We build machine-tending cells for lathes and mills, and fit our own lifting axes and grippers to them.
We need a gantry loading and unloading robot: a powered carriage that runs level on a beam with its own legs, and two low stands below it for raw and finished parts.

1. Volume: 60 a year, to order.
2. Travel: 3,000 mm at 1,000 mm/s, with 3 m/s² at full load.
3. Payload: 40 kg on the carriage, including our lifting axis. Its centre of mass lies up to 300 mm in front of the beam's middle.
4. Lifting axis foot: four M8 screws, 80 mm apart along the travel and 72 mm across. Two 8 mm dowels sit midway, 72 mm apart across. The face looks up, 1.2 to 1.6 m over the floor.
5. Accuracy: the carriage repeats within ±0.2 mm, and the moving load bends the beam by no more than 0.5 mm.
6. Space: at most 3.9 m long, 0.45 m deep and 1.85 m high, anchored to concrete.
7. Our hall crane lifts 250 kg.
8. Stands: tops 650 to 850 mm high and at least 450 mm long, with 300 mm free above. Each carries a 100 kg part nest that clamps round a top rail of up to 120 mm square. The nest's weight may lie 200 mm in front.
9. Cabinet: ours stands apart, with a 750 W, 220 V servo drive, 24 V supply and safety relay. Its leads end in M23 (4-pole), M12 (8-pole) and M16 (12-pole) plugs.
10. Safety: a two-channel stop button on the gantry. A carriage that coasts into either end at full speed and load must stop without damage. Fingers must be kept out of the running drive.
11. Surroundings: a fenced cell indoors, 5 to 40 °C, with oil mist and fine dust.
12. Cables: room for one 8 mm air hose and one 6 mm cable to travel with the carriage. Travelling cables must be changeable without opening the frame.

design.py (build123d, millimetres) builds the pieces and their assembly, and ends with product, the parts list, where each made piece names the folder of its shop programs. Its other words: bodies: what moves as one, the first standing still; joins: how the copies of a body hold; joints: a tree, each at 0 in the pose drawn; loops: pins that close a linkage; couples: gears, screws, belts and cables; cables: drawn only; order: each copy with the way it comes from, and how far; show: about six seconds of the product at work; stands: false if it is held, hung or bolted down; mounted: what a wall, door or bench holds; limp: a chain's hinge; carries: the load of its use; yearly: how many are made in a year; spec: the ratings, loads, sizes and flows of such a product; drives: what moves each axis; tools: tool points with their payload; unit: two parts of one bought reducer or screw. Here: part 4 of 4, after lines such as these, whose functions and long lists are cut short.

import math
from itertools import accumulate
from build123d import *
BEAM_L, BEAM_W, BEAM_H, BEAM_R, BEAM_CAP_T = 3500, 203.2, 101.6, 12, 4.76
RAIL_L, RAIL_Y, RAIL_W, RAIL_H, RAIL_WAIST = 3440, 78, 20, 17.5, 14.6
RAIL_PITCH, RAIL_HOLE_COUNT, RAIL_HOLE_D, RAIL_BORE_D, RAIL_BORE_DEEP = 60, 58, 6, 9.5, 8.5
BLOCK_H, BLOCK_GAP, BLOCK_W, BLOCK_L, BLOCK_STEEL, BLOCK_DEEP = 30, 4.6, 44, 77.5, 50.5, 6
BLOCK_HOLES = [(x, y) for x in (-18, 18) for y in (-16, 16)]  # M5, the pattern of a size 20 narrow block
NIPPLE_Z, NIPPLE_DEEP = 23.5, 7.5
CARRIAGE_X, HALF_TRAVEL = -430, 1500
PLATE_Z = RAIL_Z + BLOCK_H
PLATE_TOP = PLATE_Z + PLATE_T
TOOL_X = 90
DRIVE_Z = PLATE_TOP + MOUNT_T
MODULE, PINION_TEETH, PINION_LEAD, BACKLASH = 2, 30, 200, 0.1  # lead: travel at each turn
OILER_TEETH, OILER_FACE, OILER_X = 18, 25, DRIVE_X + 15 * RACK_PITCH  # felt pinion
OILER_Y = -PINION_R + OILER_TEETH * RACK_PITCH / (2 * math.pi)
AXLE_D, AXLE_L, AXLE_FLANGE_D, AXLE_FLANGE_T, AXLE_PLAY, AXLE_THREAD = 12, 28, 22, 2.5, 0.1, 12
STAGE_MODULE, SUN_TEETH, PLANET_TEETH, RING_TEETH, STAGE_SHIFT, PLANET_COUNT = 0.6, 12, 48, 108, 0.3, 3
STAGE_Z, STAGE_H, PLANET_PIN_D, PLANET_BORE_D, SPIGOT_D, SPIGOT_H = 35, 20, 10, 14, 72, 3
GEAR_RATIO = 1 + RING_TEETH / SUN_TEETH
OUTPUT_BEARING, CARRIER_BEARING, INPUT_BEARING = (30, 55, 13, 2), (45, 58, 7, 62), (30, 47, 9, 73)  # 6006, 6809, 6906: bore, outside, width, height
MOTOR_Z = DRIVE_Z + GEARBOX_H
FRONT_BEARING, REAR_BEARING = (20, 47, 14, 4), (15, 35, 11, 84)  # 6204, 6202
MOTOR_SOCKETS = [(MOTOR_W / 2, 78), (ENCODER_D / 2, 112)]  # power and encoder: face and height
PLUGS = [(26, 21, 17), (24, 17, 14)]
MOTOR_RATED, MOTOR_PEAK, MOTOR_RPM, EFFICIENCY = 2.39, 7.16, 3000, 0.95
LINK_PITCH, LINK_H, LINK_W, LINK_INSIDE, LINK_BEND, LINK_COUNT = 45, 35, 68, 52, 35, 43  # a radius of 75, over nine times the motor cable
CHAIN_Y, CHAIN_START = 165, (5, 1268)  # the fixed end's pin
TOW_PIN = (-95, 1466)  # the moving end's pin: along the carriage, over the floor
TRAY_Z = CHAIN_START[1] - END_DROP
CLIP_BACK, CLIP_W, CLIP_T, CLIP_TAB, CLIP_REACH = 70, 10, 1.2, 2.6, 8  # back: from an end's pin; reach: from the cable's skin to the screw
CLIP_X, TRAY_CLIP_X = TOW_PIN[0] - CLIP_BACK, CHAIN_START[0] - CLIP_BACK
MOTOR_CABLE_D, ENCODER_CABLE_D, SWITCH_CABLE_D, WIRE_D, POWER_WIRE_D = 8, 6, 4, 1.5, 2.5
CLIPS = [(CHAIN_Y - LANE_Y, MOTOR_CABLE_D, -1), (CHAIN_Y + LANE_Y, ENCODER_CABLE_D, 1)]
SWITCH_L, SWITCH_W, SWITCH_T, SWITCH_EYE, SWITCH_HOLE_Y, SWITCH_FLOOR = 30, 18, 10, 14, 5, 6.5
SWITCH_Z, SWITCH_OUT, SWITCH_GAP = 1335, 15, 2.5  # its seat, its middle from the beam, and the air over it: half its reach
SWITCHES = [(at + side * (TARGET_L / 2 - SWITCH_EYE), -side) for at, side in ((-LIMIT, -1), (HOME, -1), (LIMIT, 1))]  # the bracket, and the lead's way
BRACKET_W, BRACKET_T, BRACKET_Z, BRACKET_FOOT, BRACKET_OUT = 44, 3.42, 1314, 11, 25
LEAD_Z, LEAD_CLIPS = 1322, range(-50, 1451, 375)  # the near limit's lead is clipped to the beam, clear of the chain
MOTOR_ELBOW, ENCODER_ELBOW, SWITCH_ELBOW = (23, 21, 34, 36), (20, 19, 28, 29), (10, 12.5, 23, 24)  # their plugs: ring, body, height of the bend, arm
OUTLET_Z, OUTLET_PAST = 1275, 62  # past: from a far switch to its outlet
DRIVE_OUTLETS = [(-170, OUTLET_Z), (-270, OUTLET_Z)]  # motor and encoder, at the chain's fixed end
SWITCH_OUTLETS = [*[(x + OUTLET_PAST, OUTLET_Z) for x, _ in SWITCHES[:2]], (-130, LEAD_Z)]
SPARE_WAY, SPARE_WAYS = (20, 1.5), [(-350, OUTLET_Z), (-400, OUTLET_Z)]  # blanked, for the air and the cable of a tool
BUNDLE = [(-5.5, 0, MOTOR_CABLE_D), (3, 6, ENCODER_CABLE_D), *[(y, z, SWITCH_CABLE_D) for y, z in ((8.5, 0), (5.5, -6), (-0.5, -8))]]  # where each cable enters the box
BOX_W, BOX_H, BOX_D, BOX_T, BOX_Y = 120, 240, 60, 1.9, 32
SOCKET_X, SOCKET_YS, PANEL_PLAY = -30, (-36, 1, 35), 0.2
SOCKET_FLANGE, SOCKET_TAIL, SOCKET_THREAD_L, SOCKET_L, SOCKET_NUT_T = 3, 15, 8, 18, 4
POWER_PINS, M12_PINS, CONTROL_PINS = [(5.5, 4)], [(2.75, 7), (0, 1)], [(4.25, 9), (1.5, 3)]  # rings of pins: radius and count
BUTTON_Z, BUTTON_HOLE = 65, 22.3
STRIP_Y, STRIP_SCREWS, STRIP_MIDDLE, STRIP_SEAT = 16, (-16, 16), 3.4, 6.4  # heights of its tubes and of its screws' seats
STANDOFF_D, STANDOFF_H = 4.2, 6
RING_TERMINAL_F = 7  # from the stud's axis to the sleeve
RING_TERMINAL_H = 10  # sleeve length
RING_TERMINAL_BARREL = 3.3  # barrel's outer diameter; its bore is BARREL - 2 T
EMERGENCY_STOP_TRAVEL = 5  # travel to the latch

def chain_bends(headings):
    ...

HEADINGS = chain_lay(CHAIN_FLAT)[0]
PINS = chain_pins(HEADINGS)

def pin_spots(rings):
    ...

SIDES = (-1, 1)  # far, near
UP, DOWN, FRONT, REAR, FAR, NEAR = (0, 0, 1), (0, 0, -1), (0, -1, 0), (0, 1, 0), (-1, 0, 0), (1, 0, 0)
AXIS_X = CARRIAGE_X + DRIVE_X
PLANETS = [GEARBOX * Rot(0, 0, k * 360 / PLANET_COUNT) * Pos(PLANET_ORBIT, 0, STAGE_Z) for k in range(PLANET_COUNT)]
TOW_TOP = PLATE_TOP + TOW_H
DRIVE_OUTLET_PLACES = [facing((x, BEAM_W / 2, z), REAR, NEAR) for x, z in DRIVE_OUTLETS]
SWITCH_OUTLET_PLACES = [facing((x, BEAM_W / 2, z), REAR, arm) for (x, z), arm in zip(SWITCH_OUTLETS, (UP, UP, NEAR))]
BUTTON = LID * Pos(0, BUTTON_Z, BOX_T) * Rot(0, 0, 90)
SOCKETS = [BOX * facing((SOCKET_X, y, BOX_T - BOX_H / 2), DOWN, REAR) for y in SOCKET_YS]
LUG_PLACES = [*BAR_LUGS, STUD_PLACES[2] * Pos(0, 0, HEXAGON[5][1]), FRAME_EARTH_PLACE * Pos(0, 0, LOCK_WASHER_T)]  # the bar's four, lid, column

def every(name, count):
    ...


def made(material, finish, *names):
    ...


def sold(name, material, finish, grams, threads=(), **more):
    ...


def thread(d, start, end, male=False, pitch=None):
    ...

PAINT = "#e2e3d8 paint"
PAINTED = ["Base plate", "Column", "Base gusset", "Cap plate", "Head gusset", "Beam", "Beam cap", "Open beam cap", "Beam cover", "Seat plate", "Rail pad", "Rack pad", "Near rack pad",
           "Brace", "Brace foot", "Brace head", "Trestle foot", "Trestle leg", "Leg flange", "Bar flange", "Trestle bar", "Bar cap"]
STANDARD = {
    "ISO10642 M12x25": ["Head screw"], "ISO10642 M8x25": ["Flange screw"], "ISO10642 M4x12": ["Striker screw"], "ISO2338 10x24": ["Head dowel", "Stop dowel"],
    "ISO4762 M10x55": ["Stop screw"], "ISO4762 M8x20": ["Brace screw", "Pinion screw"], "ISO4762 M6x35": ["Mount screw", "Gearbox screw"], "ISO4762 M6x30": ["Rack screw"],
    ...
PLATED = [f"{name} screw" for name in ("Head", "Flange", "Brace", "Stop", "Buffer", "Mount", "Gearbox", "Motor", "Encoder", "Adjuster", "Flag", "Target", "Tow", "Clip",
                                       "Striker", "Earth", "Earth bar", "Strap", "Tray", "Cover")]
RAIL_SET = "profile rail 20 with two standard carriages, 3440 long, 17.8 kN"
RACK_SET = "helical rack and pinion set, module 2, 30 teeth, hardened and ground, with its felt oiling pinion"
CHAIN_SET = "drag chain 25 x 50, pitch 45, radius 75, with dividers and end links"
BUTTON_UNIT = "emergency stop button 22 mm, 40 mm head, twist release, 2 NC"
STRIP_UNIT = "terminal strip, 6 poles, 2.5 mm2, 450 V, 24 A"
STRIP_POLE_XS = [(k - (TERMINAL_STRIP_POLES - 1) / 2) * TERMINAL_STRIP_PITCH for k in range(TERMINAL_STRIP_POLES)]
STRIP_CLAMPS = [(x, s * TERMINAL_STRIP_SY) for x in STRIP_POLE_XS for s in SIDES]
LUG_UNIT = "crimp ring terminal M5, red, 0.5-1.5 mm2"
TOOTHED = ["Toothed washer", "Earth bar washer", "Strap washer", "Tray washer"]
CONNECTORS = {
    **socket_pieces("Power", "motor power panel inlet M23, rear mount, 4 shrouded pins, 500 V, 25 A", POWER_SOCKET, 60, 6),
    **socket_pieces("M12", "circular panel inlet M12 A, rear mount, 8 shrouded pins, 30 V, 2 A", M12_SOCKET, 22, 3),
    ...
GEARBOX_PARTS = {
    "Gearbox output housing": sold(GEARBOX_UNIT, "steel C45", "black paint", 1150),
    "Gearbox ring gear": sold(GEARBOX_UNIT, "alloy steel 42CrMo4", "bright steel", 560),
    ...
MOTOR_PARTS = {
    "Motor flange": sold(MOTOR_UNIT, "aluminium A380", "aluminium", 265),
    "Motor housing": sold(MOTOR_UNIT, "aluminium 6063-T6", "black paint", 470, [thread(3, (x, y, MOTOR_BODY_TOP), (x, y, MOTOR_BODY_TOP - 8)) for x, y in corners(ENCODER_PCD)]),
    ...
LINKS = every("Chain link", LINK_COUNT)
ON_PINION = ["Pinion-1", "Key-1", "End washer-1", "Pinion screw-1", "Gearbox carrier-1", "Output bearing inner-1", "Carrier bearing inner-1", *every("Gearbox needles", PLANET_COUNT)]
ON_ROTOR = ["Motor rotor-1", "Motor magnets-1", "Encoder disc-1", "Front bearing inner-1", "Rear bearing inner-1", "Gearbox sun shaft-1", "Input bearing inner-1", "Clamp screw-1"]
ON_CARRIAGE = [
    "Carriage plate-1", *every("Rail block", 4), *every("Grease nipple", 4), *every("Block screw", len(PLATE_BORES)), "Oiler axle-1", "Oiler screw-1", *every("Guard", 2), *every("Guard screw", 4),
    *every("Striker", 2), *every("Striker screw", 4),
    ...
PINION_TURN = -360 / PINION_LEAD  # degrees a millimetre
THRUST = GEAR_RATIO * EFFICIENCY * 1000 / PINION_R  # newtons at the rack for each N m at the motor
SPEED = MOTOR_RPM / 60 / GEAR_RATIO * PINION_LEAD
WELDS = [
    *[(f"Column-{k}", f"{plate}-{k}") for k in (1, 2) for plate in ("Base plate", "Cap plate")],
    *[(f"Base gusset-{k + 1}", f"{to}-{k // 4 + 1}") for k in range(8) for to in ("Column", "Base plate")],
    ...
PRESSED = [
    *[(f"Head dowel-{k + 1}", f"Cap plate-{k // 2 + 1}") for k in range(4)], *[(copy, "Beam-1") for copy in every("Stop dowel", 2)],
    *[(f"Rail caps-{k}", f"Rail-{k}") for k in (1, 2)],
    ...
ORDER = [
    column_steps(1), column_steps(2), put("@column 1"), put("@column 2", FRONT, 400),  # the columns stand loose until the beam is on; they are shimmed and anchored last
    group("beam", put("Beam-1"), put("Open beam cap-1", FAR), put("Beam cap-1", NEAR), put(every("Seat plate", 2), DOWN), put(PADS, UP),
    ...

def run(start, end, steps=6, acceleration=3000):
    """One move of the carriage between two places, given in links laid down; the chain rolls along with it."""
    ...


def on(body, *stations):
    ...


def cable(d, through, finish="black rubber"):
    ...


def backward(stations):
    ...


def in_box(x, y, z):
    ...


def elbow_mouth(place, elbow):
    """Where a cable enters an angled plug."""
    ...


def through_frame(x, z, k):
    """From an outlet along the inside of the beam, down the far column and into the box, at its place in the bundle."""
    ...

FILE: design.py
def chain_cable(k, elbow):
    """From the motor's plug through clip, chain and clip to the angled plug at the fixed end."""
    (lane, d, _), (face, height), plug = CLIPS[k], MOTOR_SOCKETS[k], PLUGS[k]
    plug_y, plug_z, clip_x, lift = face + plug[2] / 2, MOTOR_Z + height, CARRIAGE_X + CLIP_X, CLIP_T + d / 2
    clip_z, swing = TOW_TOP + lift, 14 * k  # the encoder's cable hangs outside the motor's
    loop = on("carriage", ((AXIS_X - plug[0] / 2 - 10, plug_y, plug_z), FAR), ((clip_x - 5 - swing, plug_y + 3, plug_z - 45), (-0.45, 0.1, -0.9)),
              ((clip_x - 42 - swing, plug_y + 14, clip_z + 46), (-0.25, 0.25, -0.9)), ((clip_x - 52 - swing, lane - 42 - swing / 2, clip_z), REAR),
              ((clip_x - CLIP_W, lane, clip_z), NEAR), ((clip_x + CLIP_W / 2, lane, clip_z), NEAR), ((CARRIAGE_X + TOW_PIN[0] - 5, lane, TOW_PIN[1]), NEAR))
    chain = [[f"link {n + 1}", [(PINS[n][0] + PINS[n + 1][0]) / 2, lane, (PINS[n][1] + PINS[n + 1][1]) / 2], [PINS[n][0] - PINS[n + 1][0], 0, PINS[n][1] - PINS[n + 1][1]]] for n in reversed(range(LINK_COUNT))]
    past_motor = [((DRIVE_OUTLETS[0][0] - 15, CHAIN_Y, OUTLET_Z - 5), (-0.9, -0.4, 0.1))] if k else []
    tray = on("frame", ((CHAIN_START[0] - 5, lane, CHAIN_START[1]), FAR), *[((TRAY_CLIP_X + s * CLIP_W / 2, lane, TRAY_Z + lift), FAR) for s in (1, -1)],
              *past_motor, elbow_mouth(DRIVE_OUTLET_PLACES[k], elbow))
    return cable(d, loop + chain + tray)


def socket_tail(k, spot=(0, 0)):
    """Inside the shroud of a socket in the box's floor."""
    return (SOCKETS[k] * Pos(*spot, 1 - SOCKET_TAIL)).position, DOWN


def signal_pin(k):
    return socket_tail(2, pin_spots(CONTROL_PINS)[k])


def pole(k, side):
    """Inside the tube of a pole of the terminal strip: above (1) or below (-1)."""
    return in_box(-STANDOFF_H - STRIP_MIDDLE, STRIP_Y + STRIP_POLE_XS[k], side * 5), DOWN


def switch_cables(k):
    """A switch's lead to its plug; then the lead of its outlet, and that one's three cores to the strip: 24 V, 0 V and its own signal."""
    (x, way), lead_y, lead_z = SWITCHES[k], BEAM_W / 2 + SWITCH_OUT, SWITCH_Z + SWITCH_T / 2
    lead = [((x + way * out_of_switch, lead_y, lead_z), (way, 0, 0)) for out_of_switch in (11, BRACKET_W / 2)]
    if way < 0:  # along the beam's wall, through its clips
        lead += [((at, BEAM_W / 2 + CLIP_T + SWITCH_CABLE_D / 2, LEAD_Z), FAR) for at in (LEAD_CLIPS[-1] + CLIP_W, *LEAD_CLIPS[::-1])]
    depth, y = -24 - 6 * k, BUNDLE[2 + k][0] - BOX_Y
    end = in_box(depth, -4, 42), REAR
    return [cable(SWITCH_CABLE_D, on("frame", *lead, elbow_mouth(SWITCH_OUTLET_PLACES[k], SWITCH_ELBOW))),
            cable(SWITCH_CABLE_D, on("frame", *through_frame(*SWITCH_OUTLETS[k], 2 + k), (in_box(depth, y, 22), UP), end)),
            *[cable(WIRE_D, on("frame", end, pole(n, 1)), f"{colour} plastic") for n, colour in ((0, "brown"), (1, "blue"), (2 + k, "black"))]]


def button_wire(block, side, pin):
    """From one end of a contact block, round the strip, to a pin of its own."""
    depth = -44 + 3 * block
    way_round = [(in_box(depth, side * 34, BUTTON_Z - 25), DOWN), (in_box(depth, SOCKET_YS[2] + 4 * side, -60), DOWN)]
    return cable(WIRE_D, on("frame", ((BUTTON * Pos(5 * block, 15 * side, -39)).position, (0, side, 0)), *way_round, signal_pin(pin)), "red plastic")


def from_lug(k):
    place = LUG_PLACES[k]
    return [((place * Pos(RING_TERMINAL_F + x, 0, RING_TERMINAL_BARREL / 2)).position, place.x_axis.direction) for x in (2, RING_TERMINAL_H)]


def earth_wire(*stations):
    return cable(POWER_WIRE_D, on("frame", *stations), "green plastic")


MOTOR_SHEATH_END = in_box(SOCKET_X - 10, SOCKET_YS[0], -38), DOWN
POWER_SPOTS = pin_spots(POWER_PINS)  # earth, then the three phases

# Supply, from the cabinet, which stands apart with the isolator, the drive's 10 A breaker and the control rail's 1 A fuse.
# Its three leads end in female plugs of three sizes, so that none fits another's socket and no live pin is bare:
#   motor rail: 3 x 220 V from a 750 W servo drive, 4.2 A rated, 12.6 A peak; M23 socket (25 A), 4 x 1 mm2 screened, M17 outlet (20 A), chain cable, motor plug.
#   encoder rail: 5 V, 0.2 A from the same drive; M12 socket, 3 screened pairs, M12 outlet, chain cable, encoder plug. Screens are clamped in the connectors' shells.
#   control rail: 24 V, 0.1 A from the cabinet's supply; M16 socket, the strip and an M8 outlet each, to the home switch and the two limit switches (normally closed).
#     The limits go straight to the drive's overtravel inputs, which stop the axis at peak torque: 17 mm from full speed and load, and 5 of delay.
#   stop button: two NC channels on four pins of the M16 socket, to the safety relay; the drive brakes, then the relay cuts its torque. A level axis has no brake.
#   earth: from the M23 socket's pin to the earth bar, which has a screw each for it, the motor, the far column and the lid, and stands on the box's studs;
#     straps join far column, beam and near column, and toothed washers bite through the paint of straps' seats and tray.
#   tool: its air and cable come with it; they take the chain's middle lane and the blanked ways in the beam's wall and cover.
# The axis runs inside the cell's interlocked fence. The two chain cables, which wear, have a plug at each end and are changed from outside.
CABLES = [
    chain_cable(0, MOTOR_ELBOW), chain_cable(1, ENCODER_ELBOW), *switch_cables(0), *switch_cables(1), *switch_cables(2),
    cable(MOTOR_CABLE_D, on("frame", *through_frame(*DRIVE_OUTLETS[0], 0), MOTOR_SHEATH_END)),
    *[cable(POWER_WIRE_D, on("frame", MOTOR_SHEATH_END, socket_tail(0, spot)), "black plastic") for spot in POWER_SPOTS[1:]],
    cable(ENCODER_CABLE_D, on("frame", *through_frame(*DRIVE_OUTLETS[1], 1), (in_box(SOCKET_X - 6, SOCKET_YS[1] - 20, -28), (0, 0.3, -0.95)), socket_tail(1))),
    *[cable(WIRE_D, on("frame", pole(k, -1), signal_pin(k)), f"{colour} plastic") for k, colour in enumerate(("brown", "blue", "black", "black", "black"))],
    *[button_wire(block, side, 5 + k) for k, (block, side) in enumerate((b, s) for b in SIDES for s in SIDES)],
    earth_wire(*from_lug(0), (in_box(-22, -24, -47), (-0.9, -0.4, 0)), (in_box(-33, -29, -59), DOWN), socket_tail(0, POWER_SPOTS[0])),
    earth_wire((MOTOR_SHEATH_END[0], (0.3, 0.4, -0.85)), *backward(from_lug(1))),
    earth_wire(*from_lug(5), *backward(from_lug(2))),
    earth_wire(*from_lug(4), (in_box(-54, -20, 5), UP), (in_box(-54, 0, 25), REAR), (in_box(-54, 20, 5), DOWN), *backward(from_lug(3))),
]

product = {
    "name": "Gantry loading and unloading robot",
    "yearly": 60,
    "pieces": {
        **made("mild steel S235", PAINT, *PAINTED),
        **made("steel DC01", PAINT, "Chain tray"),
        **made("mild steel S235", "zinc steel", "Tow bracket", "Striker"),
        **made("steel DC01", "zinc steel", "Flag", "Target", "Switch bracket", "Connector box", "Box side", "Box rim", "Box lid"),
        **made("brass C260", "brass", "Earth bar"),
        **made("foam", "black rubber", "Lid gasket"),  # closed-cell, oil-resistant
        **made("steel DC01", "blackened steel", "Guard"),
        **made("aluminium 6061-T6", "anodised aluminium", "Carriage plate", "Gearbox mount", "Adjuster block", "Stop block"),
        **made("steel C45", "blackened steel", "End washer"),
        **made("free-cutting steel 11SMnPb30", "blackened steel", "Oiler axle"),
        **{name: {"bought": size, **({"finish": "zinc steel"} if name in PLATED else {})} for size, names in STANDARD.items() for name in names},
        "Rail": sold(RAIL_SET, "bearing steel", "ground steel", 7600),
        "Rail block": sold(RAIL_SET, "bearing steel", "blackened steel", 300, [*[thread(5, (x, y, BLOCK_H), (x, y, BLOCK_H - BLOCK_DEEP)) for x, y in BLOCK_HOLES],
                                                                         thread(6, (BLOCK_L / 2, 0, NIPPLE_Z), (BLOCK_L / 2 - NIPPLE_DEEP, 0, NIPPLE_Z))]),
        "Grease nipple": sold("grease nipple M6, DIN 71412 B, 45 degrees", "zinc steel", "zinc steel", 6, [thread(6, (0, 0, -5.5), (0, 0, 0), male=True)]),
        "Rail caps": sold(f"hole caps C5 for a size 20 profile rail, 9.5 x 2.4, set of {RAIL_HOLE_COUNT}", "acetal (POM)", "black plastic", 13),
        "Rack": sold(RACK_SET, "steel C45", "blackened steel", 4030),
        "Rack tail": sold(RACK_SET, "steel C45", "blackened steel", 5040),
        "Pinion": sold(RACK_SET, "case-hardening steel 16MnCr5", "blackened steel", 680),
        "Felt pinion": sold(RACK_SET, "felt", "grey felt", 20),
        "Key": sold("parallel key DIN6885 A 6 x 6 x 28, steel C45", "steel C45", "bright steel", 7.5),
        **GEARBOX_PARTS,
        **MOTOR_PARTS,
        "Access plug": sold("hole plug 9 mm, polyethylene", "LDPE", "black plastic", 0.5),
        "Motor plug": sold("servo motor power plug, angled, keyed, 4 poles, 250 V, 15 A", "PBT-GF30", "black plastic", 16),
        "Encoder plug": sold("servo motor encoder plug, angled, keyed, 7 poles, 30 V, 1 A", "PBT-GF30", "black plastic", 10),
        "Buffer": sold("polyurethane buffer 30 x 18 with a steel sleeve, for an M6 screw", "TPU", "#d6d67c plastic", 16),
        "Chain link": sold(CHAIN_SET, "PA6-GF30", "black plastic", 43),
        "Chain fixed end": sold(CHAIN_SET, "PA6-GF30", "black plastic", 24),
        "Chain moving end": sold(CHAIN_SET, "PA6-GF30", "black plastic", 24),
        "Motor cable clip": sold("nylon P-clip 8 mm, 10 wide, M4, black", "pa6", "black plastic", 0.75),
        "Encoder cable clip": sold("nylon P-clip 6 mm, 10 wide, M4, black", "pa6", "black plastic", 0.65),
        "Wall clip": sold("nylon P-clip 4 mm, 10 wide, M4, black", "pa6", "black plastic", 0.5),
        "Proximity switch": sold("flat inductive proximity switch, 5 mm, 24 V, 15 mA, 3 wires", "ABS", "orange plastic", 15),
        "Box grommet": sold("rubber membrane grommet for a 30 mm hole, 30 x 24, 2 mm panel", "rubber", "black rubber", 5),
        "Beam grommet": sold("rubber grommet for a 40 mm hole, 40 x 34, 8 mm panel", "rubber", "black rubber", 8),
        **CONNECTORS,
        "Blanking plug": sold("blanking plug M20 x 1.5, polyamide", "pa6", "grey plastic", 4, [thread(SPARE_WAY[0], (0, 0, -8), (0, 0, 0), True, SPARE_WAY[1])]),
        "Earth strap": sold("earth strap, tinned copper braid 10 mm2, 60 long, M5", "copper, tinned", "tin", 9),
        "Terminal strip": sold(STRIP_UNIT, "pa6", "white plastic", 5.3),
        "Terminal tubes": sold(STRIP_UNIT, "brass", "brass", 5.8, [thread(2.5, (x, y, 4.8), (x, y, 5.42)) for x, y in STRIP_CLAMPS]),
        "Terminal screws": sold(STRIP_UNIT, "zinc steel", "zinc steel", 2.3, [thread(2.5, (x, y, 4.8), (x, y, 9.75), True) for x, y in STRIP_CLAMPS]),
        "Earth terminal": sold(LUG_UNIT, "copper, tinned", "tin", 0.51),
        "Earth sleeve": sold(LUG_UNIT, "pvc", "red plastic", 0.08),
        **{name: sold("toothed lock washer DIN 6798 A M5", "spring steel", "zinc steel", 0.24) for name in TOOTHED},
        "Stop button body": sold(BUTTON_UNIT, "pa6", "black plastic", 14, [thread(22, (0, 0, -13), (0, 0, -0.5), True, 1.5)]),
        "Stop button head": sold(BUTTON_UNIT, "pa6", "red plastic", 14),
        "Stop button nut": sold(BUTTON_UNIT, "pa6", "grey plastic", 4, [thread(22, (0, 0, -8), (0, 0, -2), False, 1.5)]),
        "Stop button contacts": sold(BUTTON_UNIT, "pa6", "grey plastic", 28),
    },
    "bodies": {
        "frame": [], "carriage": ON_CARRIAGE, "pinion": ON_PINION, "rotor": ON_ROTOR, "oiler": ["Felt pinion-1"], "stop button": ["Stop button head-1"],
        **{f"planet {k + 1}": [f"Gearbox planet-{k + 1}"] for k in range(PLANET_COUNT)},
        **{f"link {k + 1}": [copy] for k, copy in enumerate(LINKS)},
    },
    "joins": [*[[*pair, "weld"] for pair in WELDS], *[[*pair, "press"] for pair in PRESSED],
              *[[f"Earth sleeve-{k + 1}", f"Earth terminal-{k + 1}", "crimp"] for k in range(len(LUG_PLACES))], ["Gearbox sun shaft-1", "Motor rotor-1", "clamp"]],
    "joints": [
        {"name": "X", "type": "slide", "on": "frame", "moves": "carriage", "at": [CARRIAGE_X, -RAIL_Y, PLATE_Z], "axis": NEAR, "range": [-HALF_TRAVEL - CARRIAGE_X, HALF_TRAVEL - CARRIAGE_X]},
        {"name": "pinion", "type": "hinge", "on": "carriage", "moves": "pinion", "at": [AXIS_X, 0, DRIVE_Z + OUTPUT_BEARING[3]], "axis": UP},
        {"name": "rotor", "type": "hinge", "on": "carriage", "moves": "rotor", "at": [AXIS_X, 0, MOTOR_Z + FRONT_BEARING[3]], "axis": UP},
        *[{"name": f"planet {k + 1}", "type": "hinge", "on": "pinion", "moves": f"planet {k + 1}", "at": place.position + Vector(0, 0, STAGE_H / 2), "axis": UP} for k, place in enumerate(PLANETS)],
        {"name": "oiler", "type": "hinge", "on": "carriage", "moves": "oiler", "at": [CARRIAGE_X + OILER_X, OILER_Y, PLATE_Z - AXLE_L / 2], "axis": UP},
        {"name": "stop button", "type": "slide", "on": "frame", "moves": "stop button", "at": BUTTON.position, "axis": NEAR, "range": [0, EMERGENCY_STOP_TRAVEL]},
        *[{"name": f"chain {k + 1}", "type": "hinge", "on": f"link {k}" if k else "frame", "moves": f"link {k + 1}", "at": [PINS[k][0], CHAIN_Y, PINS[k][1]], "axis": FRONT,
           "range": [-bend, LINK_BEND - bend], "limp": True} for k, bend in enumerate(chain_bends(HEADINGS))],
    ],
    "loops": [{"between": [f"link {LINK_COUNT}", "carriage"], "at": [PINS[-1][0], CHAIN_Y, PINS[-1][1]], "axis": REAR}],
    "couples": [
        {"follows": "pinion", "drive": "X", "ratio": PINION_TURN, "between": ["Pinion-1", "Rack-2"], "unit": True},
        {"follows": "rotor", "drive": "pinion", "ratio": GEAR_RATIO, "between": ["Gearbox sun shaft-1", "Gearbox carrier-1"], "unit": True},
        *[{"follows": f"planet {k + 1}", "drive": "pinion", "ratio": -RING_TEETH / PLANET_TEETH, "between": [f"Gearbox planet-{k + 1}", "Gearbox ring gear-1"], "unit": True} for k in range(PLANET_COUNT)],
        {"follows": "oiler", "drive": "X", "ratio": PINION_TURN * PINION_TEETH / OILER_TEETH, "between": ["Felt pinion-1", "Rack-2"], "unit": True},
    ],
    "drives": [{"joint": "X", "by": ["Motor stator-1", "Motor rotor-1"], "rated": round(MOTOR_RATED * THRUST), "peak": round(MOTOR_PEAK * THRUST), "speed": SPEED, "brake": False}],
    "tools": [{"on": "Carriage plate-1", "at": [CARRIAGE_X + TOOL_X, 0, PLATE_TOP], "payload_kg": 40}],
    "carries": [{"on": ["Carriage plate-1"], "newtons": 600}],
    "cables": CABLES,
    "order": ORDER,
    "show": [*run(0, 18), {"move": {}, "seconds": 0.3}, *run(18, -8), {"move": {}, "seconds": 0.3}, *run(-8, 0)],
    "stands": False,
    "mounted": [*every("Base plate", 2), *every("Trestle foot", 4)],  # anchored to the floor; the anchors are the site's
    "spec": {
        "grams": 395000,
        "size": [3525, None, 1653],
        "loads": [{"on": "Carriage plate-1", "newtons": round(MOTOR_PEAK * THRUST), "way": NEAR}],
        "mates": [["Gearbox mount-1", "PCD 100"]],
    },
}
